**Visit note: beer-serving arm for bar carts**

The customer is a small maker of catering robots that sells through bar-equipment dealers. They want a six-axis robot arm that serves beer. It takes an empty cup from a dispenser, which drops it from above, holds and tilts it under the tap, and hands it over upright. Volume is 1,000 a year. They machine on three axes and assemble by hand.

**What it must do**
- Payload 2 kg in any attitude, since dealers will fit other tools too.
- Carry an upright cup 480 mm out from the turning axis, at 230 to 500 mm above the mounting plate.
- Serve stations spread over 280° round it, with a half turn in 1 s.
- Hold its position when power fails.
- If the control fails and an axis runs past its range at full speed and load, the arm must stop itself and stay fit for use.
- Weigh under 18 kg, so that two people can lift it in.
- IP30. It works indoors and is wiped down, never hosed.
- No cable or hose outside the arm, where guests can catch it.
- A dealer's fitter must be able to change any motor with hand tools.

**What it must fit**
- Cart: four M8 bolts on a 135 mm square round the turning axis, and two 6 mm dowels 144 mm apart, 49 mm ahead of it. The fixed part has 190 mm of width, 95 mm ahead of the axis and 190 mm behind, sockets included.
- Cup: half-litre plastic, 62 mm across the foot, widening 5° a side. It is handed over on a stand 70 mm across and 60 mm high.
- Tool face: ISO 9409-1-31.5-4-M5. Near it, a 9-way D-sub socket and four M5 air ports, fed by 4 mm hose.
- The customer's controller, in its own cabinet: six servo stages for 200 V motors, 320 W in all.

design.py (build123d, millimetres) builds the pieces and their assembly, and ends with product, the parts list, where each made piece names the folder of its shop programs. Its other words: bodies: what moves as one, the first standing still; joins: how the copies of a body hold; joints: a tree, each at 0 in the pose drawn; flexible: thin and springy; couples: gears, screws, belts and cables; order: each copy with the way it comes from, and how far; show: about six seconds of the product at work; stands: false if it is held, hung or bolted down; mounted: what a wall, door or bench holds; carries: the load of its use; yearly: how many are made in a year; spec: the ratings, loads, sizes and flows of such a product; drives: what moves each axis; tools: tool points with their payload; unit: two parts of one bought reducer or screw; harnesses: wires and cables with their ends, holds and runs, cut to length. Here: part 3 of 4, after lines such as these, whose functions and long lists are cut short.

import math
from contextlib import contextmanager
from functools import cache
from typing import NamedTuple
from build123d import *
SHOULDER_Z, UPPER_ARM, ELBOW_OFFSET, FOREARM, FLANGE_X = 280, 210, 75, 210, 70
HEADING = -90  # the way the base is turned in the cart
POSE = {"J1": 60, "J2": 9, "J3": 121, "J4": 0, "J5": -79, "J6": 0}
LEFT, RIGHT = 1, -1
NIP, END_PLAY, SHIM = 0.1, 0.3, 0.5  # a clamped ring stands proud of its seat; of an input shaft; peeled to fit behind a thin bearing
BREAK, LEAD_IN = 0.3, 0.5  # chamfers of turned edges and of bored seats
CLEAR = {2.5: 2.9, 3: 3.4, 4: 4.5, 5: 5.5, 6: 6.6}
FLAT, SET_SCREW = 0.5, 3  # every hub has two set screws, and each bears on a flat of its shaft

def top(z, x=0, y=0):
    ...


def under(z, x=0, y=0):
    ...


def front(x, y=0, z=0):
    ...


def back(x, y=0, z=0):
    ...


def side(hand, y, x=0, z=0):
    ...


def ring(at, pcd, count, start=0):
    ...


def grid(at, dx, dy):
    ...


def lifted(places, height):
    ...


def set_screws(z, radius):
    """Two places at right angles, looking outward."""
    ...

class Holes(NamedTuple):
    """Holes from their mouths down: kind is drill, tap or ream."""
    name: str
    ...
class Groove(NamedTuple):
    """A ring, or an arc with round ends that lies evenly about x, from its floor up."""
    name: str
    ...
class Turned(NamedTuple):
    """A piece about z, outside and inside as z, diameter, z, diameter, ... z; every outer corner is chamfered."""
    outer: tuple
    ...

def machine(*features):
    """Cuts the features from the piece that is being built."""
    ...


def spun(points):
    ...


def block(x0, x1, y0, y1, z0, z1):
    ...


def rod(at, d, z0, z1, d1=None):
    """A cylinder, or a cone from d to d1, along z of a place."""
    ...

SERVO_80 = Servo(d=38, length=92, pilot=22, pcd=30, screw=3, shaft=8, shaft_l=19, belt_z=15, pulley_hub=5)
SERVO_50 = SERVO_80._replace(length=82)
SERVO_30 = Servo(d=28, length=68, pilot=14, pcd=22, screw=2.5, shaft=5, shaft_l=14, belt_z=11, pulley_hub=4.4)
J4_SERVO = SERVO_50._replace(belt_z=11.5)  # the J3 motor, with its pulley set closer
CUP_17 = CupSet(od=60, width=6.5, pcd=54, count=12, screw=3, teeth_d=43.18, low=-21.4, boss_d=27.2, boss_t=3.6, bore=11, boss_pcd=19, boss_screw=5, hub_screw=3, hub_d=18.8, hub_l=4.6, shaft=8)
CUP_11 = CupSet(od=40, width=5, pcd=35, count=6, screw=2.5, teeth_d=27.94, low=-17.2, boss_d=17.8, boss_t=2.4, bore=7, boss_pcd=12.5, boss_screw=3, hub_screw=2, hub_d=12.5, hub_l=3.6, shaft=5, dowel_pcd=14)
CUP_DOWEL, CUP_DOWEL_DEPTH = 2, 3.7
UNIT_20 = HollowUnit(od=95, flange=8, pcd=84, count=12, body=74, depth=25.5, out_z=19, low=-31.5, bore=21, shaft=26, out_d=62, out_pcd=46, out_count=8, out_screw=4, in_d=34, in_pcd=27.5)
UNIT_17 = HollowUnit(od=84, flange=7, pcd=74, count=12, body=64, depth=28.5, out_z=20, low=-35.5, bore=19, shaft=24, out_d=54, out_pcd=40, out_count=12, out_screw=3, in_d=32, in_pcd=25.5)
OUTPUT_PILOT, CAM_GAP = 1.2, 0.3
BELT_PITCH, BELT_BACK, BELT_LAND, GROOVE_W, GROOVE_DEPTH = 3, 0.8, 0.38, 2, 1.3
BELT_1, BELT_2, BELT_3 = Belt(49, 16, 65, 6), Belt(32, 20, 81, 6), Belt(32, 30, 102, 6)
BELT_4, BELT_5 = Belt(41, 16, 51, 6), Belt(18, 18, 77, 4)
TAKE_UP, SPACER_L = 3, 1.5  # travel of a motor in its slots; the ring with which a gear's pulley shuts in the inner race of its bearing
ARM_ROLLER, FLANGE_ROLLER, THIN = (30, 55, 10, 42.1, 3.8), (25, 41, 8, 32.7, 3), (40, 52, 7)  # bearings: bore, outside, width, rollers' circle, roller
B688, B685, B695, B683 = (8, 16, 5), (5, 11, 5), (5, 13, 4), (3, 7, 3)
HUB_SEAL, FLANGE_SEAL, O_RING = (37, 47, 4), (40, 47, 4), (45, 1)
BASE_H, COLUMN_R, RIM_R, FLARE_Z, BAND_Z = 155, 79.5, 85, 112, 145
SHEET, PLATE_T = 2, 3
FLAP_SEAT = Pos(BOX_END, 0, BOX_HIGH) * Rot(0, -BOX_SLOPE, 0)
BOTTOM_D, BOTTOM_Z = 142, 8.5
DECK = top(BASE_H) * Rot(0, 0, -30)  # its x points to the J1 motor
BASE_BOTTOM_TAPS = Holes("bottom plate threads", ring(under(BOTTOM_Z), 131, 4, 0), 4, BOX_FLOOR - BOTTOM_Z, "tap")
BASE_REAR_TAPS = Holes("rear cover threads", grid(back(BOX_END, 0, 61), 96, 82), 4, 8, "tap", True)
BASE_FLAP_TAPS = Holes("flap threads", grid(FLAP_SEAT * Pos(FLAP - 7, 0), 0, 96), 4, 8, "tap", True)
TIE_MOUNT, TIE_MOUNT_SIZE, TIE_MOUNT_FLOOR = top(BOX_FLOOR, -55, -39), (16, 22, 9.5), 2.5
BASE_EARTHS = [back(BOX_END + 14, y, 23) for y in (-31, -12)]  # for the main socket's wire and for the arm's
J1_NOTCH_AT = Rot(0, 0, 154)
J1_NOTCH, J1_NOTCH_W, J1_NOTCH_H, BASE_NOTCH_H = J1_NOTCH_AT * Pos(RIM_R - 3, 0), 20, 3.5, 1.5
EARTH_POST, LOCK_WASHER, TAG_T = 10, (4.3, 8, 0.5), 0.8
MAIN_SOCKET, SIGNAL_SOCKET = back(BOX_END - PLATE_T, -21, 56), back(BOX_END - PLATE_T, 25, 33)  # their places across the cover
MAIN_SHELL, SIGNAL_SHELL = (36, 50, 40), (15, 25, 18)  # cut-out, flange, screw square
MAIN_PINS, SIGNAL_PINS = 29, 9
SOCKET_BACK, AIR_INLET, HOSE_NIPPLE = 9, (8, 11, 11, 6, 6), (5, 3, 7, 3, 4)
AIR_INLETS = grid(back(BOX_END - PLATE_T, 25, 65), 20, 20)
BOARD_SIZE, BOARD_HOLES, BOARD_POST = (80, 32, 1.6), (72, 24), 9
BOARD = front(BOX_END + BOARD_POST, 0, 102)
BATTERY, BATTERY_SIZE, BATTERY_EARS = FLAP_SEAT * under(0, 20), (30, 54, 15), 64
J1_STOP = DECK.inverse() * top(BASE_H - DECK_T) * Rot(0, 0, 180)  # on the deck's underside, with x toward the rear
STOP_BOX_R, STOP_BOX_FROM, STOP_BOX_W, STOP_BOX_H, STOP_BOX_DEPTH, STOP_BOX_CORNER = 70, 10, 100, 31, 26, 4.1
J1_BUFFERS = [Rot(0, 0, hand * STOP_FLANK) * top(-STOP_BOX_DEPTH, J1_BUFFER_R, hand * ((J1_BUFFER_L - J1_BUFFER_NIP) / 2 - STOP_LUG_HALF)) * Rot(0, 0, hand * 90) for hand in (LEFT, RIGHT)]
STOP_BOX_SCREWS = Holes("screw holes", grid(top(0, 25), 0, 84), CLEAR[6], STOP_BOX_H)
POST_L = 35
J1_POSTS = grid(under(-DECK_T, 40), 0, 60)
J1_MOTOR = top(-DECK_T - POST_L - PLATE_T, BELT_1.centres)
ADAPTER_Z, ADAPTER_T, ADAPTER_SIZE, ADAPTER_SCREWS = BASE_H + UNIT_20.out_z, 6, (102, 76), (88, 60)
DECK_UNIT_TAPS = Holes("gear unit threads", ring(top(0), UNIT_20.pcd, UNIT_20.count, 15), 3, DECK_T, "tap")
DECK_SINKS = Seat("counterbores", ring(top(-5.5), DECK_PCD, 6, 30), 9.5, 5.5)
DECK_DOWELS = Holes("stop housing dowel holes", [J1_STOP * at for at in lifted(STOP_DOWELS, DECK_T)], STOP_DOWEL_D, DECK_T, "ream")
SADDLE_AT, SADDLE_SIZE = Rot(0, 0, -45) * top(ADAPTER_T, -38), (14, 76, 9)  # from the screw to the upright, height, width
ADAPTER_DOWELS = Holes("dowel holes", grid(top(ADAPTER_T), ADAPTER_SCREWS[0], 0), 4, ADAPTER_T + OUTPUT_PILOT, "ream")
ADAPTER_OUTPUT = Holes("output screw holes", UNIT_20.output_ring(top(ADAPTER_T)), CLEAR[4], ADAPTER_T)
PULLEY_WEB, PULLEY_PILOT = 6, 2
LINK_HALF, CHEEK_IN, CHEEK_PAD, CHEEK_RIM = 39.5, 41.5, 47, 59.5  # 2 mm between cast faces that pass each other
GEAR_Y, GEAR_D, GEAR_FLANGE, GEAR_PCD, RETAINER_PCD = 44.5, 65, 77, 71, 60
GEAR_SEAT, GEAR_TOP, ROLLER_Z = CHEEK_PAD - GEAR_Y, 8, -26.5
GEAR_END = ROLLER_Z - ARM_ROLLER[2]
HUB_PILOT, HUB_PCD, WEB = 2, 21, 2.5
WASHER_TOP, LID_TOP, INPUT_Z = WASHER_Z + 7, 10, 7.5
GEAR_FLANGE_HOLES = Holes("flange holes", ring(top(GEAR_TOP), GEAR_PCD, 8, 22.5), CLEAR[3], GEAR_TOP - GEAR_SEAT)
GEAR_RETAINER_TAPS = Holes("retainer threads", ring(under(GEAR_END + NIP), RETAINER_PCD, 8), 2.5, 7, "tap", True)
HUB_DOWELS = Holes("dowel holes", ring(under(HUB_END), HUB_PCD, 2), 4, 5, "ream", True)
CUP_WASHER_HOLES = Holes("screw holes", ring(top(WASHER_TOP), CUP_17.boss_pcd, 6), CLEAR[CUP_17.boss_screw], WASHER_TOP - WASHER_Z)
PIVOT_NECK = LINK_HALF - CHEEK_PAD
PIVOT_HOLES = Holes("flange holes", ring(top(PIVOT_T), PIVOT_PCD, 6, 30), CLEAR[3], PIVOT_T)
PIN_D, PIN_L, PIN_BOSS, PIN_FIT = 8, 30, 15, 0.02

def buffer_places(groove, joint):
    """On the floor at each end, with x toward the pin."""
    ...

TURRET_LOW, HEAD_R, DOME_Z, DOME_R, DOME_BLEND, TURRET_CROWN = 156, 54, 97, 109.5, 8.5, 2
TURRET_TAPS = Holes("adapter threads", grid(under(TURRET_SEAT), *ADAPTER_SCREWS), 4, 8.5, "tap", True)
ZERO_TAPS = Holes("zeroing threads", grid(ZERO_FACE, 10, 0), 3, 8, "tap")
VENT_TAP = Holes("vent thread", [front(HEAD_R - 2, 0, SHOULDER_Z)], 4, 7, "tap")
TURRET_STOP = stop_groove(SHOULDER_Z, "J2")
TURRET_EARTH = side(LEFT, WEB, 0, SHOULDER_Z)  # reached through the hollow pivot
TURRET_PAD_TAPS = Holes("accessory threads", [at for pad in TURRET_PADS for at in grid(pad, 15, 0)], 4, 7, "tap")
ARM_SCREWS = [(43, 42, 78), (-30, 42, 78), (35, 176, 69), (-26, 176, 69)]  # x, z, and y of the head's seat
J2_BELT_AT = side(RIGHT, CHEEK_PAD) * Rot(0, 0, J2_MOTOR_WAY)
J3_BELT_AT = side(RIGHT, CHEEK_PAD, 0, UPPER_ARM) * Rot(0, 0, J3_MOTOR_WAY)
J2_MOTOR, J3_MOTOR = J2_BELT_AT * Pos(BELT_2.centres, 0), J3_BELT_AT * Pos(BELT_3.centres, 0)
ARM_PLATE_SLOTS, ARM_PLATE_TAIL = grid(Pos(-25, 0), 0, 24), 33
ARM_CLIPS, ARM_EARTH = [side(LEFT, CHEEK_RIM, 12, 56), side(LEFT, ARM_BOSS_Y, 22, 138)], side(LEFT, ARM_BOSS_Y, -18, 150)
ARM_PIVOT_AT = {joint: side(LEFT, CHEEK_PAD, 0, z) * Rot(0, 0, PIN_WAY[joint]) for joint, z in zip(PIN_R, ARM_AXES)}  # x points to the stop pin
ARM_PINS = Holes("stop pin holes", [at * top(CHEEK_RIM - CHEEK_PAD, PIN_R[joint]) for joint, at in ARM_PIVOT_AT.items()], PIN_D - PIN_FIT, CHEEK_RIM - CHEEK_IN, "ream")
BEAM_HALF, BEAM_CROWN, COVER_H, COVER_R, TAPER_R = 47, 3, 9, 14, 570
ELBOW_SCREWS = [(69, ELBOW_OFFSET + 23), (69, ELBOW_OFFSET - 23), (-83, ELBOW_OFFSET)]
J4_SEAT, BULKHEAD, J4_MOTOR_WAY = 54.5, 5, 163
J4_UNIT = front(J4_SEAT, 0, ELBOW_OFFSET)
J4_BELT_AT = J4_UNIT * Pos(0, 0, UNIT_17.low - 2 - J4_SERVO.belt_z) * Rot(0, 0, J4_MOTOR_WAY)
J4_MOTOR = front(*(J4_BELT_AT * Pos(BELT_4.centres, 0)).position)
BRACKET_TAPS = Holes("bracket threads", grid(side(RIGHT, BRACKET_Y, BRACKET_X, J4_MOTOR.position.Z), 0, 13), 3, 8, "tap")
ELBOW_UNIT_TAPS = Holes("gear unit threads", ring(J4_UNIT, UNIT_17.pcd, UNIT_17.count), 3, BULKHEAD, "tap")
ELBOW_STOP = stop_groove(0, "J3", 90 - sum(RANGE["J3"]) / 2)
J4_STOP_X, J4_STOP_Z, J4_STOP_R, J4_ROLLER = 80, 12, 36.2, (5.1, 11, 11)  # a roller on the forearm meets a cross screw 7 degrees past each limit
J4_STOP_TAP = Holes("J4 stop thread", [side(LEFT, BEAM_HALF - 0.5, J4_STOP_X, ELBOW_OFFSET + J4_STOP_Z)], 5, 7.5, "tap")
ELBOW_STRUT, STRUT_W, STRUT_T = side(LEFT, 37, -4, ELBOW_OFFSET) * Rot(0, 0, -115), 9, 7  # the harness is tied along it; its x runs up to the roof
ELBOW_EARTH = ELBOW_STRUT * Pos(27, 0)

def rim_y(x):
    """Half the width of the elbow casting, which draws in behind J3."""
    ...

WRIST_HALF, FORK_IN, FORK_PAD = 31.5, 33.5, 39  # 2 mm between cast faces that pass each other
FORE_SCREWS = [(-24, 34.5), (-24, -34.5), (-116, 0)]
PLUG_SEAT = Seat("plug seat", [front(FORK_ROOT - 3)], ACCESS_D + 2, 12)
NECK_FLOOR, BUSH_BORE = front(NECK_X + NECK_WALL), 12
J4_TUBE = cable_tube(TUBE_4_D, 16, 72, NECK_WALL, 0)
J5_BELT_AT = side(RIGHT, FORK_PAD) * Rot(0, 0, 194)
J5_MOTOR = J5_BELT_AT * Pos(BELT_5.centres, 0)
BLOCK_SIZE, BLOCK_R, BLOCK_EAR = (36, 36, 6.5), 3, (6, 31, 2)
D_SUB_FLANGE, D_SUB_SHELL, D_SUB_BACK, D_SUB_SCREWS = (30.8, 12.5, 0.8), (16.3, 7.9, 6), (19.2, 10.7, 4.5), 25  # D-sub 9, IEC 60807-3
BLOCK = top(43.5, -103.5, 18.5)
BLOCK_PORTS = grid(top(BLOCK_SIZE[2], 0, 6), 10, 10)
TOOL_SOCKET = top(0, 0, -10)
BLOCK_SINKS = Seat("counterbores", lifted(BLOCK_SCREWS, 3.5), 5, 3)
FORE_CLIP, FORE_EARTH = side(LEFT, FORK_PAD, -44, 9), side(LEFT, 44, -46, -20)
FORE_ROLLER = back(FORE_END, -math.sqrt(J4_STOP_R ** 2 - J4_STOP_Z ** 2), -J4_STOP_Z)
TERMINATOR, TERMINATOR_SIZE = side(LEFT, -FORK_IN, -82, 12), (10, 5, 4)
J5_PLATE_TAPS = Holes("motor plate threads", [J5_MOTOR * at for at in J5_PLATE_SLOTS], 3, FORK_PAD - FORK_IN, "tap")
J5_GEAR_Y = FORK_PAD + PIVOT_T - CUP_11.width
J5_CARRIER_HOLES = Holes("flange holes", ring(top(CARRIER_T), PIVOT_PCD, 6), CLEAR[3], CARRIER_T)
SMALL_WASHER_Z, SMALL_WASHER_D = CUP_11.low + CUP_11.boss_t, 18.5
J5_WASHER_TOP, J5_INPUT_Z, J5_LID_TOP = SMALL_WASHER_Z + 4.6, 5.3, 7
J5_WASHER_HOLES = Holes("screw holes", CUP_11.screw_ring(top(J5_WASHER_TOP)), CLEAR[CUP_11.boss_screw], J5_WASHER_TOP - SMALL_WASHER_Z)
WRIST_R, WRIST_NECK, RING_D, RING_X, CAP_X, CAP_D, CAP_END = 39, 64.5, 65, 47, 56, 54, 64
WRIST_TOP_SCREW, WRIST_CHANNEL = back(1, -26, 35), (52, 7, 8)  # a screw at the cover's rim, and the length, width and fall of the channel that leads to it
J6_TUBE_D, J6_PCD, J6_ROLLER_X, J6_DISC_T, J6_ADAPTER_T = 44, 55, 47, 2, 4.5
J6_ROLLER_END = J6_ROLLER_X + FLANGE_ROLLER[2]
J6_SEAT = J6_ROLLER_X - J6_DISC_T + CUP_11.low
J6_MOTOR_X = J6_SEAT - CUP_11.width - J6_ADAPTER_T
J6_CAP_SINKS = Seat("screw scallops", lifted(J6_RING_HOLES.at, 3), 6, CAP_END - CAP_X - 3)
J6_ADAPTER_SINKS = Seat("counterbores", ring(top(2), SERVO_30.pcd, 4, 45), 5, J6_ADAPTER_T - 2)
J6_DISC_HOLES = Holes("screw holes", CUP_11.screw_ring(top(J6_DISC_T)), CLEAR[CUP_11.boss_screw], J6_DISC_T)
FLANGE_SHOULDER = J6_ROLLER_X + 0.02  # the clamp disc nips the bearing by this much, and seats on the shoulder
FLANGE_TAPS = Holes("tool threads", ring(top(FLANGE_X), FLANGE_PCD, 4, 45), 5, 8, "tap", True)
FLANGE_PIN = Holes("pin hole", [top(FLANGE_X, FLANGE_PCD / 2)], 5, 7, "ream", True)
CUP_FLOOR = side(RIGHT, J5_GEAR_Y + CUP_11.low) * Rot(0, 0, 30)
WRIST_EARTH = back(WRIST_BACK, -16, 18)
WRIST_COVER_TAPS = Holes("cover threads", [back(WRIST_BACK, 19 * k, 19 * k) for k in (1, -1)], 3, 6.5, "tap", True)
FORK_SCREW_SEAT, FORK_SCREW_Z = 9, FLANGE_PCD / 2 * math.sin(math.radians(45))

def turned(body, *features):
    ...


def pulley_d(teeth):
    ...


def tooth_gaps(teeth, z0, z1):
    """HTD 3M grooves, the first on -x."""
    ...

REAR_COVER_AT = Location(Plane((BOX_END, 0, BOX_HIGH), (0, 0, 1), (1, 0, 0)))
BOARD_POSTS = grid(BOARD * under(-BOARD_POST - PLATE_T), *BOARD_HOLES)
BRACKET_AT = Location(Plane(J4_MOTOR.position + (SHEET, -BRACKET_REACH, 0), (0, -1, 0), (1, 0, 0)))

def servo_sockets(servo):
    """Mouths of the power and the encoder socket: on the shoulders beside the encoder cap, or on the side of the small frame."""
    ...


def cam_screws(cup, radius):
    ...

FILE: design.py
def make_wave_generator(cup):
    ball, race = 0.07 * cup.teeth_d, 0.41 * cup.teeth_d
    with BuildPart() as cam:
        add([rod(top(0), 0.95 * cup.teeth_d, 0, cup.width - CAM_GAP), rod(top(0), cup.hub_d, 0, cup.width + cup.hub_l)])
        machine(Groove("gap between the races", [top(cup.width / 2)], race, 0.8 * ball, cup.width / 2))
        with Locations(*ring(top(cup.width / 2), 2 * race, 23)):
            Sphere(ball / 2)
        Hole(cup.shaft / 2)
        machine(Holes("set screws", cam_screws(cup, cup.hub_d / 2), cup.hub_screw, cup.hub_d / 2))
    return cam.part


def make_unit_housing(unit):
    return turned(Turned((-unit.depth, unit.body, 0, unit.od, unit.flange, unit.body, unit.out_z - 1.5), (-unit.depth, unit.shaft + 0.2, 2, unit.out_d + 0.2, unit.out_z - 1.5), LEAD_IN),
                  Holes("", ring(top(unit.flange), unit.pcd, unit.count), 3.5, unit.flange))


def unit_threads(unit):
    return Holes("output", unit.output_ring(top(unit.out_z)), unit.out_screw, 7), Holes("input", ring(under(unit.low), unit.in_pcd, 6), 3, 5)


def make_unit_output(unit):
    return turned(Turned((2.1, unit.out_d, unit.out_z), (2.1, unit.shaft + 0.2, unit.out_z)), unit_threads(unit)[0])


def make_unit_input(unit):
    return turned(Turned((unit.low, unit.in_d, -unit.depth - 0.2, unit.shaft, unit.out_z - 1), (unit.low, unit.bore, unit.out_z - 1)), unit_threads(unit)[1])


def make_bearing_ring(size, outer):
    bore, d, width = size
    mid = (bore + d) / 2
    return turned(Turned((0, d, width), (0, mid + 0.1, width), 0.2) if outer else Turned((0, 0.7 * bore + 0.3 * d, 0.5, mid - 0.1, width - 0.5, 0.7 * bore + 0.3 * d, width), (0, bore, width), 0.2))


def make_roller_ring(size, outer):
    """The V is the track in the outer ring, and the row of crossed rollers on the inner one."""
    bore, d, width, circle, roller = size
    p, h, c = circle / 2, roller * 0.707, width / 2
    seat, land = (d / 2, p + 0.25) if outer else (bore / 2, p - 0.25)
    vee = [(land + h, c)] if outer else [(p, c - h), (p + h, c), (p, c + h)]
    with BuildPart() as race:
        add(spun([(seat, 0), (land, 0), (land, c - h), *vee, (land, c + h), (land, width), (seat, width)]))
        chamfer(race.edges().filter_by(GeomType.CIRCLE).group_by(SortBy.RADIUS)[-outer], 0.05 * width)
        if outer:
            machine(Groove("split", [top(0.48 * width)], seat, 0.8, 0.04 * width))
    return race.part


def make_lip_seal(size):
    bore, d, width = size
    return spun([(d / 2, 0), (d / 2, width), (bore / 2 + 0.8, width), (bore / 2, 1.4), (bore / 2, 0.6), (bore / 2 + 1.4, 0.6), (bore / 2 + 1.8, width - 1.2), (d / 2 - 1.2, width - 1.2), (d / 2 - 1.2, 0)])


def make_o_ring():
    with BuildPart() as seal:
        Torus(sum(O_RING) / 2, O_RING[1] / 2)
    return seal.part


def make_sleeve(bore, d, length):
    return turned(Turned((0, d, length), (0, bore, length), min(BREAK, length / 10)))


def make_harness_bush():
    d = J4_TUBE.inner[1]
    return turned(Turned((-8, d, -6.5, d + 0.6, -5, d, -3.5, d + 0.6, -2, d, 0, d + 5, 2), (-8, BUSH_BORE, 2)))


def belt_point(belt, s, h):
    """The point s along the pitch line, from the far side of the gear's pulley, and h outside it."""
    (r1, r2), c, length = belt.radii, belt.centres, belt.teeth * BELT_PITCH
    s %= length
    if s > length / 2:
        x, y = belt_point(belt, length - s, h)
        return x, -y
    a = math.asin((r1 - r2) / c)
    wrap, run = r1 * (math.pi / 2 + a), c * math.cos(a)
    if s < wrap:
        return -(r1 + h) * math.cos(s / r1), (r1 + h) * math.sin(s / r1)
    if s < wrap + run:
        return (r1 + h) * math.sin(a) + (s - wrap) * math.cos(a), (r1 + h) * math.cos(a) - (s - wrap) * math.sin(a)
    return c + (r2 + h) * math.cos((length / 2 - s) / r2), (r2 + h) * math.sin((length / 2 - s) / r2)


def make_belt(belt):
    (r1, r2), length = belt.radii, belt.teeth * BELT_PITCH
    a = math.asin((r1 - r2) / belt.centres)
    s1, s2 = r1 * (math.pi / 2 + a), length / 2 - r2 * (math.pi / 2 - a)
    tooth = [(-0.9, 0), (-0.75, 0.7), (-0.3, 1.1), (0.3, 1.1), (0.75, 0.7), (0.9, 0)]
    with BuildPart() as loop:
        with BuildSketch():
            with BuildLine():
                for marks in ((-s1, 0, s1), (s1, s2), (s2, length / 2, -s2), (-s2, -s1)):
                    (ThreePointArc if len(marks) == 3 else Line)(*[belt_point(belt, s, BELT_BACK) for s in marks])
            make_face()
            Polygon(*[belt_point(belt, -k * BELT_PITCH - u, 0.02 - BELT_LAND - depth) for k in range(belt.teeth) for u, depth in tooth], align=None, mode=Mode.SUBTRACT)
        extrude(amount=belt.width / 2, both=True)
    return loop.part


def pulley_screw_l(servo, flanged):
    return 4 if flanged or servo.shaft < 8 else 8


def pulley_screws(servo, belt, flanged):
    """The outer ends of the set screws in a motor pulley's hub, or under the teeth of a plain one; z = 0 is the belt's middle."""
    return set_screws(-belt.width / 2 - 1.3 - servo.pulley_hub / 2 if flanged else 0, servo.shaft / 2 - FLAT + pulley_screw_l(servo, flanged))


def make_pulley(servo, belt, flanged):
    teeth, face = belt.driver if flanged else belt.driven, belt.width / 2 + 0.5
    d = pulley_d(teeth)
    steps = (-face - 0.8 - servo.pulley_hub, servo.shaft + 8, -face - 0.8, d + 4, -face, d, face, d + 4, face + 0.8) if flanged else (-face, d, face)
    with BuildPart() as pulley:
        add(Turned(steps, (steps[0], servo.shaft, steps[-1]), 0.2).shape())
        add(tooth_gaps(teeth, -face, face), mode=Mode.SUBTRACT)
        add([rod(at, SET_SCREW, -pulley_screw_l(servo, flanged) - 1, 1.5 if flanged else d) for at in pulley_screws(servo, belt, flanged)], mode=Mode.SUBTRACT)
    return pulley.part


CLIP_WALL, CLIP_W, CLIP_BEND, CLIP_LEG, CLIP_GRIP = 1.2, 10, 1, 8, 2.6


def clip_eye(d):
    """The middle of a P-clip's loop, from the face under its screw; the bundle runs along x."""
    return Pos(0, d / 2 + CLIP_LEG, d / 2 + CLIP_WALL)


def make_p_clip(d):
    r, b, screw = (d + CLIP_WALL) / 2, CLIP_BEND + CLIP_WALL / 2, d / 2 + CLIP_LEG
    eye, leg, end = r + CLIP_WALL / 2, CLIP_GRIP - CLIP_WALL / 2, screw + CLIP_W / 2
    fall = math.degrees(math.asin((eye - leg - b) / (r + b)))
    knee = (r + b) * math.cos(math.radians(fall))
    with BuildPart() as band:
        with BuildLine(Plane.XZ) as path:
            Line((end, CLIP_WALL / 2), (0, CLIP_WALL / 2))
            CenterArc((0, eye), r, -90, -270 - fall)
            CenterArc((knee, leg + b), b, 180 - fall, 90 + fall)
            Line((knee, leg), (end, leg))
        with BuildSketch(Plane(back(end, 0, CLIP_WALL / 2))):
            Rectangle(CLIP_W, CLIP_WALL)
        sweep(path=path.line)
        with Locations((screw, 0)):
            Hole(2.2)
        fillet(band.edges().filter_by(Axis.Z).group_by(Axis.X)[-1], 0.4 * CLIP_W)
    return band.part


def make_tie_mount():
    """A cradle for a bundle along x; the tie passes under its two bridges."""
    length, width, height = TIE_MOUNT_SIZE
    with BuildPart() as mount:
        Box(length, width, height, align=(Align.CENTER, Align.CENTER, Align.MIN))
        fillet(mount.edges().filter_by(Axis.Z), 3)
        add([block(-4, 4, -width, width, height - 5, height - 2), rod(top(TIE_MOUNT_FLOOR), 9, 0, height)], mode=Mode.SUBTRACT)
        Hole(CLEAR[4] / 2)
    return mount.part


def make_standoff(d, length, stud=0):
    with BuildPart() as post:
        with BuildSketch():
            RegularPolygon(d * 0.9, 6, major_radius=False)
        extrude(amount=length)
        add(rod(top(length), d, -min(length, 9), 0), mode=Mode.SUBTRACT)
        if stud:
            add(rod(top(0), d, -stud, 0))
    return post.part


def contacts(shell, count):
    """Contacts of a round socket, from the middle outward on a square grid."""
    step = shell[0] / (1.45 * math.sqrt(count))
    return sorted(((step * i, step * j) for i in range(-3, 4) for j in range(-3, 4)), key=lambda p: round(math.hypot(p[0] - 0.01, p[1]), 3))[:count]


def make_panel_socket(shell, count):
    d, flange, square = shell
    with BuildPart() as socket:
        with BuildSketch():
            RectangleRounded(flange, flange, 3)
            with GridLocations(square, square, 2, 2):
                Circle(1.6, mode=Mode.SUBTRACT)
        extrude(amount=3)
        add(Turned((-SOCKET_BACK, d, 1, 1.15 * d, 8 + d / 3), (-SOCKET_BACK, 0, 5, d, 8 + d / 3)).shape())
        add([rod(top(5, x, y), 1.2, 0, 5) for x, y in contacts(shell, count)])
    return socket.part


def d_sub_contacts(at):
    return [at * Pos(2.77 * (k - (count - 1) / 2), y) for count, y in ((5, 1.42), (4, -1.42)) for k in range(count)]


def make_tool_socket():
    with BuildPart() as socket:
        with BuildSketch():
            RectangleRounded(*D_SUB_FLANGE[:2], 2)
            with GridLocations(D_SUB_SCREWS, 0, 2, 1):
                Circle(1.5, mode=Mode.SUBTRACT)
        extrude(amount=D_SUB_FLANGE[2])
        for (length, width, height), z in ((D_SUB_SHELL, D_SUB_FLANGE[2]), (D_SUB_BACK, -D_SUB_BACK[2])):
            with BuildSketch(Plane.XY.offset(z)) as shell:
                Trapezoid(length, width, 80, rotation=180)
                fillet(shell.vertices(), 2.5)
            extrude(amount=height)
        machine(Holes("contacts", d_sub_contacts(top(D_SUB_FLANGE[2] + D_SUB_SHELL[2])), 1.1, 5))
    return socket.part


def make_terminator():
    with BuildPart() as body:
        Box(*TERMINATOR_SIZE, align=(Align.CENTER, Align.CENTER, Align.MIN))
        fillet(body.edges().filter_by(Axis.Z), 1)
    return body.part


def make_fitting(d, thread_l, flats, high, nipple_l):
    """An air fitting: a thread under a hexagon at z = 0, and a nipple or collar on top."""
    with BuildPart() as fitting:
        with BuildSketch():
            RegularPolygon(flats / 2, 6, major_radius=False)
        extrude(amount=high)
        add([rod(top(0), d, -thread_l, 0), rod(top(high), flats - 3, 0, nipple_l)])
        add(rod(top(0), 2, -thread_l, high + nipple_l), mode=Mode.SUBTRACT)
    return fitting.part


def make_bulkhead_nut():
    with BuildPart() as nut:
        with BuildSketch():
            RegularPolygon(6.5, 6, major_radius=False)
            Circle(4, mode=Mode.SUBTRACT)
        extrude(amount=4)
    return nut.part


def make_port_plug():
    return turned(Turned((-3, 5, 0, 8.5, 1.5)))


def make_battery_pack():
    length, width, height = BATTERY_SIZE
    with BuildPart() as pack:
        Box(length, width, height, align=(Align.CENTER, Align.CENTER, Align.MIN))
        fillet(pack.edges().filter_by(Axis.Y).group_by(Axis.Z)[-1], 7)
        Box(10, BATTERY_EARS + 8, SHEET, align=(Align.CENTER, Align.CENTER, Align.MIN))
        with GridLocations(0, BATTERY_EARS, 1, 2):
            Hole(CLEAR[3] / 2)
    return pack.part


# ================================================================ where each copy goes, in the order of assembly
BASE = Rot(0, 0, HEADING)
TURRET = BASE * Rot(0, 0, POSE["J1"])
UPPER = TURRET * Pos(0, 0, SHOULDER_Z) * Rot(0, POSE["J2"], 0)
ELBOW = UPPER * Pos(0, 0, UPPER_ARM) * Rot(0, POSE["J3"] - 90, 0)
FORE = ELBOW * Pos(FOREARM, 0, ELBOW_OFFSET) * Rot(POSE["J4"], 0, 0)
WRIST = FORE * Rot(0, POSE["J5"], 0)
TOOL = WRIST * Rot(POSE["J6"], 0, 0)
PLACES, BODIES, JOINS, SCREWS, ORDER, MOTORS = {}, {}, [], {}, [], {}
BENCHES = [ORDER]


def point(at, x=0, y=0, z=0):
    return [round(v, 3) for v in (at * Pos(x, y, z)).position]


def way(at, x=0, y=0, z=0):
    return [round(v, 6) for v in (at * Pos(x, y, z)).position - at.position]


def copy_of(piece, body, at):
    PLACES.setdefault(piece, []).append(at)
    name = f"{piece}-{len(PLACES[piece])}"
    BODIES.setdefault(body, []).append(name)
    return name


def step(names, come, travel=30, **words):
    BENCHES[-1].append({"put": names, **(words or {"from": come, "travel": travel})})
    return names


def put(piece, body, at, come=1, travel=30, **words):
    """One copy, which comes along its own z (1 or -1) or from a given side."""
    return step([copy_of(piece, body, at)], way(at, z=come) if come in (1, -1) else come, travel, **words)[0]


def put_unit(parts, at, come=1, travel=30):
    return step([copy_of(piece, body, at) for piece, body in parts], way(at, z=come), travel)


def screws(standard, d, length, body, places, grip=0, travel=20):
    # Cap screws are class 12.9; all screws but those of the ABS covers and the earth tags go in with medium thread locker
    piece = {"ISO4762": "Cap screw", "ISO7380": "Button screw", "ISO4026": "Set screw"}[standard] + f" M{d}x{length}"
    SCREWS[piece] = standard, d, length
    for come in dict.fromkeys(tuple(way(at, z=1)) for at in places):
        step([copy_of(piece, body, at) for at in lifted(places, grip) if tuple(way(at, z=1)) == come], list(come), max(travel, length + 2))


def cap_screws(d, length, body, places, grip=0, travel=20):
    screws("ISO4762", d, length, body, places, grip, travel)


def on(frame, places):
    return [frame * at for at in places]


@contextmanager
def bench(name, come, travel=60, **words):
    """What is put inside is built aside, and then goes in as one."""
    BENCHES.append([])
    yield
    ORDER.append({"group": name, "steps": BENCHES.pop()})
    step(["@" + name], come, travel, **words)


def press(*pairs):
    JOINS.extend([a, b, "press"] for a, b in pairs)


def glue(*pairs):
    JOINS.extend([a, b, "glue"] for a, b in pairs)


def bearing(piece, outer_body, inner_body, at, come=1):
    return put_unit([(piece + " outer ring", outer_body), (piece + " inner ring", inner_body)], at, come)


def servo_motor(joint, piece, servo, body, at, shaft_at):
    MOTORS[joint] = (*step([copy_of(piece + " case", body, at), copy_of(piece + " shaft", joint + " motor", shaft_at)], way(at, z=-1)), servo, at)


def fit_pulley(piece, body, seat, servo, belt, flanged):
    name = put(piece, body, seat)
    screws("ISO4026", SET_SCREW, pulley_screw_l(servo, flanged), body, on(seat, pulley_screws(servo, belt, flanged)), travel=30)
    return name


def belt_motor(joint, piece, servo, body, at, belt_at, belt, thickness, teeth_on=0, standard="ISO4762"):
    """Motor, screws and pulley on a plate that lies on the bench."""
    seat = belt_at * Pos(belt.centres, 0, servo.belt_z) * Rot(0, 0, (belt.teeth % 2 + 2 * teeth_on) * 180 / belt.driver)
    servo_motor(joint, piece, servo, body, at, seat * top(-servo.belt_z))
    screws(standard, servo.screw, 8 if thickness > SHEET else 6, body, ring(at, servo.pcd, 4, 45), thickness)
    PULLEYS[joint].insert(0, fit_pulley(f"Motor pulley {belt.driver}", joint + " motor", seat, servo, belt, True))


def gear_pulley(joint, belt_at, servo, belt):
    seat = belt_at * top(servo.belt_z)
    put(f"Spacer ring {servo.shaft}", joint + " input", seat * top(-belt.width / 2 - 0.5 - SPACER_L))
    PULLEYS[joint] = [fit_pulley(f"Gear pulley {belt.driven}", joint + " input", seat, servo, belt, False)]


def fit_belt(joint, body, belt_at, servo):
    put(joint + " belt", body, belt_at * top(servo.belt_z), travel=12)


def hollow_gear(joint, unit, body, moves, at, belt_turn, output_at):
    """A sealed unit with its pulley."""
    step([copy_of(joint + " gear unit housing", body, at), copy_of(joint + " gear unit output", moves, output_at), copy_of(joint + " gear unit input", joint + " input", at * belt_turn)], way(at, z=1), 50)
    seat = at * belt_turn * top(unit.low)
    PULLEYS[joint] = [put(joint + " pulley", joint + " input", seat, -1)]
    cap_screws(3, 10, joint + " input", ring(seat * under(-PULLEY_WEB), unit.in_pcd, 6))
    GEARS[joint] = [joint + " gear unit input-1", joint + " gear unit output-1"]


def wave_generator(size, cup, body, at, screw_l):
    """It is fitted with its hub inside the cup, which shortens the joint."""
    seat = at * under(cup.width - CAM_GAP)
    name = put(f"Wave generator {size}", body, seat)
    screws("ISO4026", cup.hub_screw, screw_l, body, on(seat, cam_screws(cup, cup.shaft / 2 - FLAT + screw_l)))
    return name


def cartridge(joint, link, z, belt_at, belt):
    """The geared side of J2 or J3, pushed into the right cheek."""
    at, spin, arm = UPPER * side(RIGHT, GEAR_Y, 0, z), joint + " input", "upper arm"
    out = {"turret": TURRET * side(RIGHT, GEAR_Y, 0, SHOULDER_Z), "elbow": ELBOW * side(RIGHT, GEAR_Y)}[link]
    with bench(joint + " cartridge", way(at, z=1)):
        housing = put("Gear housing", arm, at)
        seal = put("Hub seal", arm, at * under(ROLLER_Z + 4.5))
        with bench(joint + " hub", way(at, z=-1), 30):
            hub = put("Output hub", link, out)
            press(*[(put("Dowel 4x12", link, out * hole * top(-HUB_DOWELS.depth)), hub) for hole in HUB_DOWELS.at])
            bearing("Arm roller bearing", arm, link, at * top(GEAR_END), -1)
        put("Bearing retainer", arm, at * under(GEAR_END))
        cap_screws(2.5, 8, arm, on(at, GEAR_RETAINER_TAPS.at), SHEET + NIP)
        cup = put("Flexspline 17", link, out, travel=40)
        washer = put("Cup washer", link, out, travel=40)
        tail = bearing("Bearing 685", link, spin, at * top(WASHER_TOP - B685[2]))
        cap_screws(CUP_17.boss_screw, 16, link, on(out, CUP_WASHER_HOLES.at))
        put("Circular spline 17", arm, at)  # every circular spline is set on flange sealant
        with bench(joint + " wave generator", way(at, z=1), 40):
            put("Input shaft", spin, belt_at * top(-GEAR_SEAT))
            cam = wave_generator(17, CUP_17, spin, belt_at * top(-GEAR_SEAT), 5)
        head = bearing("Bearing 688", arm, spin, at * top(INPUT_Z))
        put("O-ring", arm, at * top(CUP_17.width + 0.4))
        cover = put("Input cover", arm, at)
        cap_screws(3, 16, arm, ring(at * top(LID_TOP), CUP_17.pcd, CUP_17.count))
        gear_pulley(joint, belt_at, SERVO_80, belt)
    press((seal, housing))
    glue((tail[0], washer), (head[0], cover))
    GEARS[joint] = [cam, cup]
    cap_screws(3, 10, arm, on(at, GEAR_FLANGE_HOLES.at))
    cap_screws(4, 16, link, ring(out * under(-GEAR_Y - WEB), HUB_PCD, 6, 30), travel=70)


def pivot(body, at, inner_ring):
    put("Pivot shim", body, at * top(PIVOT_NECK))
    glue((put("Hollow pivot", body, at), inner_ring))  # medium-strength retaining compound: two jacking screws draw it again
    cap_screws(3, 8, body, on(at, PIVOT_HOLES.at))


def thin_bearing(link, casting, carrier, at):
    outer, inner = bearing("Thin bearing", link, carrier, at * top(-THIN[2]))
    press((outer, casting))
    return inner


def stop_buffers(link, casting, frame, groove, joint):
    press(*[(put("Stop buffer", link, at), casting) for at in on(frame, buffer_places(groove, joint))])


def stop_pin(hole):
    press((put(f"Hardened dowel {PIN_D}x{PIN_L}", "upper arm", UPPER * hole * top(-PIN_L), travel=PIN_L + 5), "Upper arm-1"))


def cup_dowels(body, holder, floor, length):
    press(*[(put(f"Hardened dowel {CUP_DOWEL}x{length}", body, at), holder) for at in CUP_11.dowel_ring(floor * top(-CUP_DOWEL_DEPTH))])


PULLEYS, GEARS, UP = {}, {}, [0, 0, 1]
TRUNK_CLIP, WRIST_CLIP = 12, 5
CLIPS = [(TRUNK_CLIP, "upper arm", UPPER * at * Rot(0, 0, 90)) for at in ARM_CLIPS] + [(WRIST_CLIP, "forearm", FORE * FORE_CLIP)]
# Each ring tag lies between a toothed washer and a screw's head, and its wire leaves along x.
EARTHS = {"socket": ("base", BASE * BASE_EARTHS[0] * Rot(0, 0, -90)), "base": ("base", BASE * BASE_EARTHS[1]),
          "turret": ("turret", TURRET * TURRET_EARTH * top(EARTH_POST) * Rot(0, 0, 20)), "upper arm": ("upper arm", UPPER * ARM_EARTH * Rot(0, 0, 90)),
          "elbow": ("elbow", ELBOW * ELBOW_EARTH * Rot(0, 0, -90)), "forearm": ("forearm", FORE * FORE_EARTH * Rot(0, 0, 180)),
          "wrist": ("wrist", WRIST * WRIST_EARTH)}

put("Base", "base", BASE)
put("Tie mount", "base", BASE * TIE_MOUNT, path=[way(BASE, z=20), way(BASE, y=30), way(BASE, x=-90)])
screws("ISO7380", 4, 8, "base", [BASE * TIE_MOUNT], TIE_MOUNT_FLOOR, BASE_H)
with bench("J1 drive", UP, 160):
    deck, adapter = BASE * DECK, TURRET * top(ADAPTER_Z)
    put("Deck", "base", deck)
    press(*[(put("Dowel 5x16", "base", deck * at * under(0)), "Deck-1") for at in DECK_DOWELS.at])
    hollow_gear("J1", UNIT_20, "base", "turret", deck * Rot(0, 0, 15), Rot(0, 0, -15), TURRET * top(BASE_H))
    cap_screws(3, 16, "base", on(deck, DECK_UNIT_TAPS.at), UNIT_20.flange)
    for post in J1_POSTS:
        put("Standoff M4x35", "base", deck * post)
    with bench("J1 motor", [0, 0, -1]):
        put("J1 motor plate", "base", deck * J1_MOTOR)
        belt_motor("J1", "Servo 80 W", SERVO_80, "base", deck * J1_MOTOR, deck * top(J1_MOTOR.position.Z), BELT_1, PLATE_T)
    fit_belt("J1", "base", deck * top(J1_MOTOR.position.Z), SERVO_80)
    cap_screws(4, 10, "base", on(deck, J1_POSTS), POST_L + PLATE_T)
    with bench("adapter", UP, 80):
        put("Turret adapter", "turret", adapter)
        press((put("J1 cable tube", "turret", adapter * top(ADAPTER_T), -1), "Turret adapter-1"))
    cap_screws(4, 12, "turret", on(adapter, ADAPTER_OUTPUT.at))
    press(*[(put("Dowel 4x12", "turret", adapter * at * top(-ADAPTER_T)), "Turret adapter-1") for at in ADAPTER_DOWELS.at])
    put("Cable saddle", "turret", adapter * SADDLE_AT * top(PLATE_T, SADDLE_SIZE[0]))
    screws("ISO7380", 4, 8, "turret", [adapter * SADDLE_AT], PLATE_T)
cap_screws(5, 12, "base", on(deck, DECK_SINKS.at))
put("Turret", "turret", TURRET, travel=90)
cap_screws(4, 14, "turret", on(TURRET, TURRET_TAPS.at), ADAPTER_T + OUTPUT_PILOT, 190)
with bench("J1 stop", None, path=[way(BASE, z=-75), way(BASE, x=24), way(BASE, z=-100)]):  # up through the base's floor; it covers a driver hole, so it follows the turret's screws
    put("J1 stop housing", "base", deck * J1_STOP)
    put("J1 stop slider", "base", deck * J1_STOP)  # its guide bar and its back are greased
    glue(*[(put("J1 stop buffer", "base", deck * J1_STOP * at), "J1 stop housing-1") for at in J1_BUFFERS])  # polyurethane adhesive, on the primed end wall only
cap_screws(6, 40, "base", [deck * J1_STOP * at * under(0) for at in STOP_BOX_SCREWS.at], STOP_BOX_H, BASE_H)
screws("ISO7380", 3, 6, "turret", on(TURRET, ZERO_TAPS.at))
screws("ISO7380", 4, 6, "turret", on(TURRET, VENT_TAP.at + TURRET_PAD_TAPS.at))  # they close the threads
shoulder_ring = thin_bearing("turret", "Turret-1", "upper arm", TURRET * side(LEFT, LINK_HALF, 0, SHOULDER_Z))
stop_buffers("turret", "Turret-1", TURRET, TURRET_STOP, "J2")

put("Upper arm", "upper arm", UPPER, travel=130)
cartridge("J2", "turret", 0, UPPER * J2_BELT_AT, BELT_2)
put("Earth post", "turret", TURRET * TURRET_EARTH, travel=70)
stop_pin(ARM_PINS.at[0])
pivot("upper arm", UPPER * ARM_PIVOT_AT["J2"], shoulder_ring)
with bench("elbow", way(UPPER, z=1), 110):
    put("Elbow housing", "elbow", ELBOW)
    elbow_ring = thin_bearing("elbow", "Elbow housing-1", "upper arm", ELBOW * side(LEFT, LINK_HALF))
    stop_buffers("elbow", "Elbow housing-1", ELBOW, ELBOW_STOP, "J3")
cartridge("J3", "elbow", UPPER_ARM, UPPER * J3_BELT_AT, BELT_3)
stop_pin(ARM_PINS.at[1])
pivot("upper arm", UPPER * ARM_PIVOT_AT["J3"], elbow_ring)

for axis, motor, size, face, line, loop in (("J2", "Servo 80 W", SERVO_80, J2_MOTOR, J2_BELT_AT, BELT_2), ("J3", "Servo 50 W", SERVO_50, J3_MOTOR, J3_BELT_AT, BELT_3)):
    with bench(axis + " motor", way(UPPER, y=-1), 120):
        put("Arm motor plate", "upper arm", UPPER * face)
        belt_motor(axis, motor, size, "upper arm", UPPER * face, UPPER * line, loop, PLATE_T)
    fit_belt(axis, "upper arm", UPPER * line, size)
    cap_screws(4, 8, "upper arm", on(UPPER * face, ARM_PLATE_SLOTS), PLATE_T)

with bench("J4 gear", way(ELBOW, x=1), 80):
    hollow_gear("J4", UNIT_17, "elbow", "forearm", ELBOW * J4_UNIT, Rot(0, 0, J4_MOTOR_WAY), FORE * front(J4_SEAT - FOREARM))
cap_screws(3, 12, "elbow", on(ELBOW, ELBOW_UNIT_TAPS.at), UNIT_17.flange, 35)
with bench("J4 motor", way(ELBOW, y=-1)):
    put("J4 motor bracket", "elbow", ELBOW * BRACKET_AT)
    belt_motor("J4", "Servo 50 W", J4_SERVO, "elbow", ELBOW * J4_MOTOR, ELBOW * J4_BELT_AT, BELT_4, SHEET, 8, "ISO7380")
fit_belt("J4", "elbow", ELBOW * J4_BELT_AT, J4_SERVO)
cap_screws(3, 8, "elbow", on(ELBOW, BRACKET_TAPS.at), SHEET)

with bench("forearm", way(FORE, x=1), 85):
    put("Forearm", "forearm", FORE)
    press((put("J4 cable tube", "forearm", FORE * NECK_FLOOR, -1), "Forearm-1"))
    put("J4 stop roller", "forearm", FORE * FORE_ROLLER)
    screws("ISO7380", 5, 20, "forearm", [FORE * FORE_ROLLER], J4_ROLLER[2])
cap_screws(5, 16, "elbow", on(ELBOW, J4_STOP_TAP.at))
cap_screws(3, 12, "forearm", UNIT_17.output_ring(FORE * NECK_FLOOR), travel=90)
glue((put("Bus terminator", "forearm", FORE * TERMINATOR, travel=90), "Forearm-1"))
glue((put("Fork plug", "forearm", FORE * PLUG_SEAT.at[0]), "Forearm-1"))  # in silicone: it pushes out from inside
manifold = FORE * BLOCK
put("Tool socket", "forearm", manifold * TOOL_SOCKET)
with bench("service block", way(FORE, z=1), 30):
    put("Service block", "forearm", manifold)
    for port in BLOCK_PORTS:
        put("Hose nipple", "forearm", manifold * port * under(-BLOCK_SIZE[2]))
        put("Port plug", "forearm", manifold * port)
cap_screws(2.5, 8, "forearm", on(manifold, BLOCK_SINKS.at))

with bench("wrist", way(FORE, x=1), 100):
    put("Wrist housing", "wrist", WRIST)
    cup_dowels("wrist", "Wrist housing-1", WRIST * CUP_FLOOR, 6)
    wrist_rings = [thin_bearing("wrist", "Wrist housing-1", "forearm", WRIST * side(hand, WRIST_HALF)) for hand in (LEFT, RIGHT)]
pivot("forearm", FORE * side(LEFT, FORK_PAD), wrist_rings[0])
carrier, j5_gear, j5_cup = FORE * side(RIGHT, FORK_PAD), FORE * side(RIGHT, J5_GEAR_Y), WRIST * CUP_FLOOR * top(-CUP_11.low)
glue((put("J5 gear carrier", "forearm", carrier), wrist_rings[1]))  # medium-strength retaining compound, as on the pivots
cap_screws(3, 8, "forearm", on(carrier, J5_CARRIER_HOLES.at))
GEARS["J5"] = [put("Flexspline 11", "wrist", j5_cup, travel=40)]
put("J5 cup washer", "wrist", j5_cup, travel=40)
j5_tail = bearing("Bearing 683", "wrist", "J5 input", j5_gear * top(J5_WASHER_TOP - B683[2]))
cap_screws(CUP_11.boss_screw, 12, "wrist", on(j5_cup, J5_WASHER_HOLES.at))
put("Circular spline 11", "forearm", j5_gear)
with bench("J5 wave generator", way(j5_gear, z=1), 40):
    j5_input = FORE * J5_BELT_AT * top(J5_GEAR_Y - FORK_PAD)
    put("J5 input shaft", "J5 input", j5_input)
    GEARS["J5"].insert(0, wave_generator(11, CUP_11, "J5 input", j5_input, 4))
j5_head = bearing("Bearing 695", "forearm", "J5 input", j5_gear * top(J5_INPUT_Z))
put("J5 input cover", "forearm", j5_gear)
glue((j5_tail[0], "J5 cup washer-1"), (j5_head[0], "J5 input cover-1"))
cap_screws(2.5, 12, "forearm", ring(j5_gear * top(J5_LID_TOP), CUP_11.pcd, CUP_11.count))
gear_pulley("J5", FORE * J5_BELT_AT, SERVO_30, BELT_5)
with bench("J5 motor", way(FORE, y=-1), 90):
    put("J5 motor plate", "forearm", FORE * J5_MOTOR)
    belt_motor("J5", "Servo 30 W", SERVO_30, "forearm", FORE * J5_MOTOR * Rot(0, 0, 180), FORE * J5_BELT_AT, BELT_5, SHEET)
fit_belt("J5", "forearm", FORE * J5_BELT_AT, SERVO_30)
cap_screws(3, 8, "forearm", on(FORE, J5_PLATE_TAPS.at), SHEET)

with bench("J6 drive", way(WRIST, x=1), 120):
    j6, flange = WRIST * front(0), TOOL * front(0)
    put("J6 gear housing", "wrist", j6)
    bearing("Flange roller bearing", "wrist", "flange", j6 * top(J6_ROLLER_X))
    put("J6 seal cap", "wrist", j6)
    press((put("Flange seal", "wrist", j6 * top(CAP_END - FLANGE_SEAL[2])), "J6 seal cap-1"))
    with bench("tool flange", way(flange, z=1), 30):
        put("Tool flange", "flange", flange)
        put("Flange shim", "flange", flange * top(J6_ROLLER_END), -1)
    cup_dowels("flange", "Tool flange-1", flange * under(FLANGE_SHOULDER), 8)
    put("J6 clamp disc", "flange", flange * under(J6_ROLLER_X))
    GEARS["J6"] = [put("Flexspline 11", "flange", flange * under(J6_SEAT))]
    j6_washer = flange * under(J6_SEAT - SMALL_WASHER_Z)
    put("J6 cup washer", "flange", j6_washer)
    cap_screws(CUP_11.boss_screw, 12, "flange", on(j6_washer, J6_DISC_HOLES.at))
    put("Circular spline 11", "wrist", j6 * under(J6_SEAT))
    with bench("J6 motor", way(j6, z=-1), 30):
        j6_motor = j6 * top(J6_MOTOR_X)
        put("J6 motor adapter", "wrist", j6_motor)
        servo_motor("J6", "Servo 30 W", SERVO_30, "wrist", j6_motor * Rot(0, 0, -90), j6_motor * Rot(0, 0, -90))
        cap_screws(2.5, 6, "wrist", on(j6_motor, J6_ADAPTER_SINKS.at))
        GEARS["J6"].insert(0, wave_generator(11, CUP_11, "J6 motor", j6 * under(J6_SEAT), 4))
    screws("ISO7380", 2.5, 16, "wrist", ring(j6_motor * under(0), CUP_11.pcd, CUP_11.count))
cap_screws(3, 20, "wrist", on(j6, J6_CAP_SINKS.at))

WASHERS = {tag: put("Lock washer", link, place) for tag, (link, place) in EARTHS.items()}
for size, link, place in CLIPS:
    put(f"P-clip {size}", link, place * Pos(0, size / 2 + CLIP_LEG) * Rot(0, 0, -90))
# The arm's harness is threaded here, from the base upward with its small plugs first and the hoses last; then what holds it is closed.
for _, link, place in CLIPS:
    screws("ISO7380", 4, 8, link, [place], CLIP_GRIP)
for link, place in EARTHS.values():
    screws("ISO7380", 4, 8, link, [place], LOCK_WASHER[2] + TAG_T)
press((put("Harness bush", "forearm", FORE * NECK_FLOOR, path=[way(FORE, x=22), way(FORE, z=18), way(FORE, y=70)]), "J4 cable tube-1"))
with bench("rear cover", way(BASE * FLAP_SEAT, x=-1), 80):
    put("Rear cover", "base", BASE * REAR_COVER_AT)
    for socket_name, place, cut_out in (("Main socket", MAIN_SOCKET, MAIN_SHELL), ("Signal socket", SIGNAL_SOCKET, SIGNAL_SHELL)):
        put(socket_name, "base", BASE * place)
        screws("ISO7380", 3, 6, "base", grid(BASE * place, cut_out[2], cut_out[2]), 3)
    for inlet in AIR_INLETS:
        put("Air inlet", "base", BASE * inlet)
        put("Air inlet nut", "base", BASE * inlet * under(-PLATE_T))
    put("Battery pack", "base", BASE * BATTERY, travel=20)
    screws("ISO7380", 3, 5, "base", grid(BASE * BATTERY, 0, BATTERY_EARS), SHEET)
    for post in BOARD_POSTS:
        put("Board post", "base", BASE * post * under(-PLATE_T))
    screws("ISO7380", 3, 6, "base", on(BASE, BOARD_POSTS))
    put("Encoder board", "base", BASE * BOARD)
    screws("ISO7380", 3, 6, "base", grid(BASE * BOARD, *BOARD_HOLES), BOARD_SIZE[2])

put("Bottom plate", "base", BASE * under(BOTTOM_Z))
screws("ISO7380", 4, 8, "base", on(BASE, BASE_BOTTOM_TAPS.at), SHEET)
screws("ISO7380", 4, 10, "base", on(BASE, BASE_REAR_TAPS.at + BASE_FLAP_TAPS.at), PLATE_T)
# J1 is zeroed before its notches are closed; the plugs are set in silicone, and a blade frees them
glue((put("Base notch plug", "base", BASE * J1_NOTCH_AT * top(BASE_H - BASE_NOTCH_H), way(BASE * J1_NOTCH, x=1)), "Base-1"),
     (put("Turret notch plug", "turret", TURRET * J1_NOTCH_AT * top(TURRET_LOW + J1_NOTCH_H - PLATE_T), way(TURRET * J1_NOTCH, x=1)), "Turret-1"))
put("Wrist cover", "wrist", WRIST, way(WRIST, x=-1), 70)
cap_screws(3, 14, "wrist", on(WRIST, WRIST_COVER_TAPS.at), 9, 60)
cap_screws(3, 10, "wrist", [WRIST * WRIST_TOP_SCREW], 5, 60)
for flank, word in ((LEFT, "Left"), (RIGHT, "Right")):
    put(word + " elbow cover", "elbow", ELBOW, way(ELBOW, y=flank))
    screws("ISO7380", 4, 10, "elbow", [ELBOW * side(flank, rim_y(x), x, z) for x, z in ELBOW_SCREWS], 3)
    put("Forearm cover", "forearm", FORE * Rot(90 - 90 * flank, 0, 0), way(FORE, y=flank))
    screws("ISO7380", 4, 10, "forearm", [FORE * side(flank, BEAM_HALF, x, z) for x, z in FORE_SCREWS], 3)
    put(word + " arm cover", "upper arm", UPPER, way(UPPER, y=flank))
    for pair, screw_l in ((ARM_SCREWS[:2], 25), (ARM_SCREWS[2:], 16)):
        screws("ISO7380", 4, screw_l, "upper arm", [UPPER * side(flank, y, x, z) for x, z, y in pair])
press((put("Dowel 5x10", "flange", flange * FLANGE_PIN.at[0] * top(-6)), "Tool flange-1"))
put("Cup fork", "flange", TOOL * Pos(FLANGE_X, 0, 0), way(TOOL, x=1))
SCREWS["Cap screw M5x16"] = "ISO4762", 5, 16
for place in lifted(FLANGE_TAPS.at, FORK_SCREW_SEAT):
    put("Cap screw M5x16", "flange", flange * place, path=[way(TOOL, x=16.5), way(TOOL, z=math.copysign(30, place.position.Y))])


# ================================================================ wiring
# The controller has a cabinet of its own, with the six servo stages and the stop circuit, which cuts the drives and the brake rail.
# Through the main socket it gives:
#   pins 1-18   200 V U, V, W from one stage to each motor: 0.8 A (2.4 A peak) for J1 and J2, 0.5 A for J3 and J4, 0.3 A for J5 and J6
#   pins 19-21  the J1 motor's earth, and 24 V, 0.2 A for its spring brake
#   pins 22-23  24 V, 1 A from the brake driver, to the spring brakes of J2 to J6
#   pin 24      protective earth, to the base; from there 0.75 mm2 goes on to a tag on every link, and a spur to the motors of J2 to J6
#   pins 25-29  12 V, 0.25 A, the RS-485 pair and the screen, to the encoder board; it gives the six encoders 5 V, the bus and the 3.6 V back-up
# Earth, brakes and bus branch in a pack of crimped splices in upper arm, elbow and forearm, so that every contact takes one wire; the bus ends in 120 ohm in the forearm.
# Nine screened signal lines and four air lines go from the rear cover to the service block on the forearm.
# The arm's harness has a plug, tag or fitting at every end, and those of the forearm pass the J4 tube: it comes out whole for a change of belt.
# Its ties are drawn tight with each axis in the middle of its range.
PHASE_AMPS, BRAKE_AMPS, ENCODER_AMPS = {"J1": 0.8, "J2": 0.8, "J3": 0.5, "J4": 0.5, "J5": 0.3, "J6": 0.3}, 0.2, 0.08
PHASES, BRAKES = {"U": "red", "V": "white", "W": "black"}, {"BRAKE+": "yellow", "BRAKE-": "brown"}
BUS = {"+5V": "red", "GND": "black", "BACKUP": "orange", "SD+": "blue", "SD-": "violet", "SCREEN": "grey"}
SPLICED = {net: pin for pin, net in enumerate([*BUS, "PE", *BRAKES], 1)}
LEAD, EARTH_LEAD = "AWG26 flex PTFE 600 V ", "0.75 mm2 flex PTFE green-yellow"
TRUNK_CABLE = {"kind": "2x0.22 + 4x0.08 miniature PTFE twisted-pair screened robot cable", "d": 3.2}
ENCODER_CABLE = {"kind": "6x0.05 miniature PTFE twisted-pair screened robot cable", "d": 2.4}
WRIST_CABLE = {"kind": "6x0.03 miniature PTFE twisted-pair screened robot cable", "d": 1.8}
TOOL_CABLE = {"kind": "9x0.05 miniature PTFE screened robot cable", "d": 3}


def end(copy, by, at, **words):
    return {"on": copy, "by": by, "at": point(at), "out": way(at, z=1), "row": way(at, x=1), **words}


def solder_cups(copy, at, cups):
    return end(copy, "solder", at, pins={str(k): point(at, x, y) for k, (x, y) in enumerate(cups, 1)})


def plug_pair(name, by, body, at, other):
    """Both halves of an inline pair: the arm's wires leave along z, and those of the other harness against it."""
    halves = [{"by": by, "body": body, "at": point(at), "out": way(at, z=z), "row": way(at, x=1), "mates": f"{mate}.{name}"} for z, mate in ((1, other), (-1, "Arm"))]
    ENDS[name] = halves[0]
    return {name: halves[1]}


def ring_tag(tag):
    at = EARTHS[tag][1]
    return {"on": WASHERS[tag], "by": "ring M4", "at": point(at, z=LOCK_WASHER[2]), "out": way(at, x=1), "row": way(at, z=1)}


def hold(at, **words):
    return {"at": point(at), "along": way(at, x=1), **words}


def via(frame, *points):
    return [point(frame, *p) for p in points]


def covered(cover, *run):
    return {"via": list(run), "cover": cover}


def bus_amps(net, encoders):
    return round(encoders * ENCODER_AMPS, 2) if net in ("+5V", "GND") else 0.02


def bus_cable(cable, start, stop, encoders):
    return {**cable, "from": start, "to": stop,
            "cores": [[net, str(n), str(n), colour + (" 0.22 mm2" if n < 3 else " 0.08 mm2") * (cable is TRUNK_CABLE), bus_amps(net, encoders)] for n, (net, colour) in enumerate(BUS.items(), 1)]}


def on_strut(along):
    return ELBOW * ELBOW_STRUT * Pos(along, 0, -STRUT_T - 6.8)


ENDS = {name: {"board": "Encoder board-1", "ref": ref, "keyed": "the same bus and pin order: either socket will do"} for name, ref in (("base bus", "J2"), ("arm bus", "J3"))}
ENDS |= {tag + " earth": ring_tag(tag) for tag in EARTHS if tag != "socket"}
SPLICES = {"upper arm": UPPER * Pos(2, 65, 98) * Rot(0, -83, 0), "elbow": on_strut(-2), "forearm": FORE * Pos(-98, -8, 8)}
ENDS |= {link + " splices": hold(at, by="splice", body=link, row=way(at, y=1), pitch=1) for link, at in SPLICES.items()}
ENDS["terminator"] = end("Bus terminator-1", "lead", FORE * TERMINATOR * top(TERMINATOR_SIZE[2]))
ENDS["J6 strip"] = hold(WRIST * Pos(-32, 11, 12) * Rot(0, 0, 180), by="strip", body="wrist")
PANEL_ENDS = {"main": solder_cups("Main socket-1", BASE * MAIN_SOCKET * under(-SOCKET_BACK), contacts(MAIN_SHELL, MAIN_PINS)),
              "bus in": {"board": "Encoder board-1", "ref": "J1"}, "earth": ring_tag("socket"),
              **plug_pair("power", "Micro-Fit 2x12", "base", BASE * side(RIGHT, 5, -92, 96) * Rot(0, 0, 90), "Main lead")}
SIGNAL_ENDS = {"socket": solder_cups("Signal socket-1", BASE * SIGNAL_SOCKET * under(-SOCKET_BACK), contacts(SIGNAL_SHELL, SIGNAL_PINS)),
               **plug_pair("signal", "DF11 2x5", "base", BASE * side(RIGHT, -4, -98, 26), "Signal lead")}
TOOL_ENDS = {"socket": solder_cups("Tool socket-1", manifold * TOOL_SOCKET * under(-D_SUB_BACK[2]), [tuple(at.position)[:2] for at in d_sub_contacts(under(0))]),
             **plug_pair("tool", "DF11 2x5", "forearm", FORE * under(16, -80, 32), "Tool lead")}

WIRES = [["PE", "base earth.1", f"upper arm splices.{SPLICED['PE']}", EARTH_LEAD, 0]]
WIRES += [["PE", f"{link} splices.{SPLICED['PE']}", tag + " earth.1", EARTH_LEAD, 0]
          for link, tags in (("upper arm", ("turret", "upper arm")), ("elbow", ("elbow",)), ("forearm", ("forearm", "wrist"))) for tag in tags]
WIRES += [[net, f"power.{n}", f"upper arm splices.{SPLICED[net]}", LEAD + colour, 5 * BRAKE_AMPS] for n, (net, colour) in enumerate(BRAKES.items(), 22)]
CABLES = [bus_cable(ENCODER_CABLE, "base bus", "J1 encoder", 1), bus_cable(TRUNK_CABLE, "arm bus", "upper arm splices", 5), bus_cable(WRIST_CABLE, "forearm splices", "J6 strip", 1)]
for near, far, beyond in (("upper arm splices", "elbow splices", 3), ("elbow splices", "forearm splices", 2)):
    CABLES.append(bus_cable(TRUNK_CABLE, near, far, beyond))
    WIRES.append(["PE", f"{near}.{SPLICED['PE']}", f"{far}.{SPLICED['PE']}", EARTH_LEAD, 0])
    WIRES += [[net, f"{near}.{SPLICED[net]}", f"{far}.{SPLICED[net]}", LEAD + colour, round(beyond * BRAKE_AMPS, 2)] for net, colour in BRAKES.items()]
for k, ((axis, (case, _, size, place)), link) in enumerate(zip(MOTORS.items(), (None, "upper arm", "upper arm", "elbow", "forearm", "forearm"))):
    power, encoder = axis + " power", axis + " encoder"
    for plug, housing, socket in zip((power, encoder), ("JST PA 6", "JST PH 6"), servo_sockets(size)):
        ENDS[plug] = end(case, housing, place * socket, keyed="a marker sleeve with the axis, and the length of the lead")
    WIRES += [[axis + phase, f"power.{3 * k + n}", f"{power}.{n}", LEAD + colour, PHASE_AMPS[axis]] for n, (phase, colour) in enumerate(PHASES.items(), 1)]
    WIRES += [[net, f"{link} splices.{SPLICED[net]}" if link else f"power.{15 + n}", f"{power}.{n}", LEAD + colour, BRAKE_AMPS * (net != "PE")]
              for n, (net, colour) in enumerate({"PE": "green-yellow", **BRAKES}.items(), 4)]
    if link:
        source = "J6 strip" if axis == "J6" else link + " splices"
        WIRES += [[net, f"{source}.{n}", f"{encoder}.{n}", "AWG28 flex PTFE " + colour, bus_amps(net, 1)] for n, (net, colour) in enumerate(BUS.items(), 1)]
WIRES += [[net, f"forearm splices.{SPLICED[net]}", f"terminator.{n}", "AWG28 flex PTFE " + BUS[net], 0.02] for n, net in enumerate(("SD+", "SD-"), 1)]
SIGNALS = [str(n) for n in range(1, SIGNAL_PINS + 1)]
CABLES.append({**TOOL_CABLE, "from": "signal", "to": "tool", "cores": [["TOOL" + n, n, n, "grey", 0.3] for n in SIGNALS]})
for k, (inlet, port) in enumerate(zip(AIR_INLETS, BLOCK_PORTS), 1):
    ENDS[f"inlet {k}"] = end(f"Air inlet-{k}", "fitting", BASE * inlet * under(-AIR_INLET[1]))
    ENDS[f"outlet {k}"] = end(f"Hose nipple-{k}", "fitting", manifold * port * under(-BLOCK_SIZE[2] - sum(HOSE_NIPPLE[3:])))
    CABLES.append({"kind": "PU hose 4", "d": 4, "from": f"inlet {k}", "to": f"outlet {k}"})
PANEL_WIRES = [[net, start.replace("power", "main"), start, size, amps] for net, start, _, size, amps in WIRES if start.startswith("power.")]
PANEL_WIRES += [["PE", "main.24", "earth.1", EARTH_LEAD, 0]]
PANEL_WIRES += [[net, f"main.{24 + n}", f"bus in.{n}", "AWG26 flex " + BUS.get(net, "red"), 0.25 if n < 3 else 0.02] for n, net in enumerate(("12V_IN", "GND", "SD+", "SD-", "SCREEN"), 1)]

LOW_CLIP, HIGH_CLIP, FORK_CLIP = (place * clip_eye(size) for size, _, place in CLIPS)
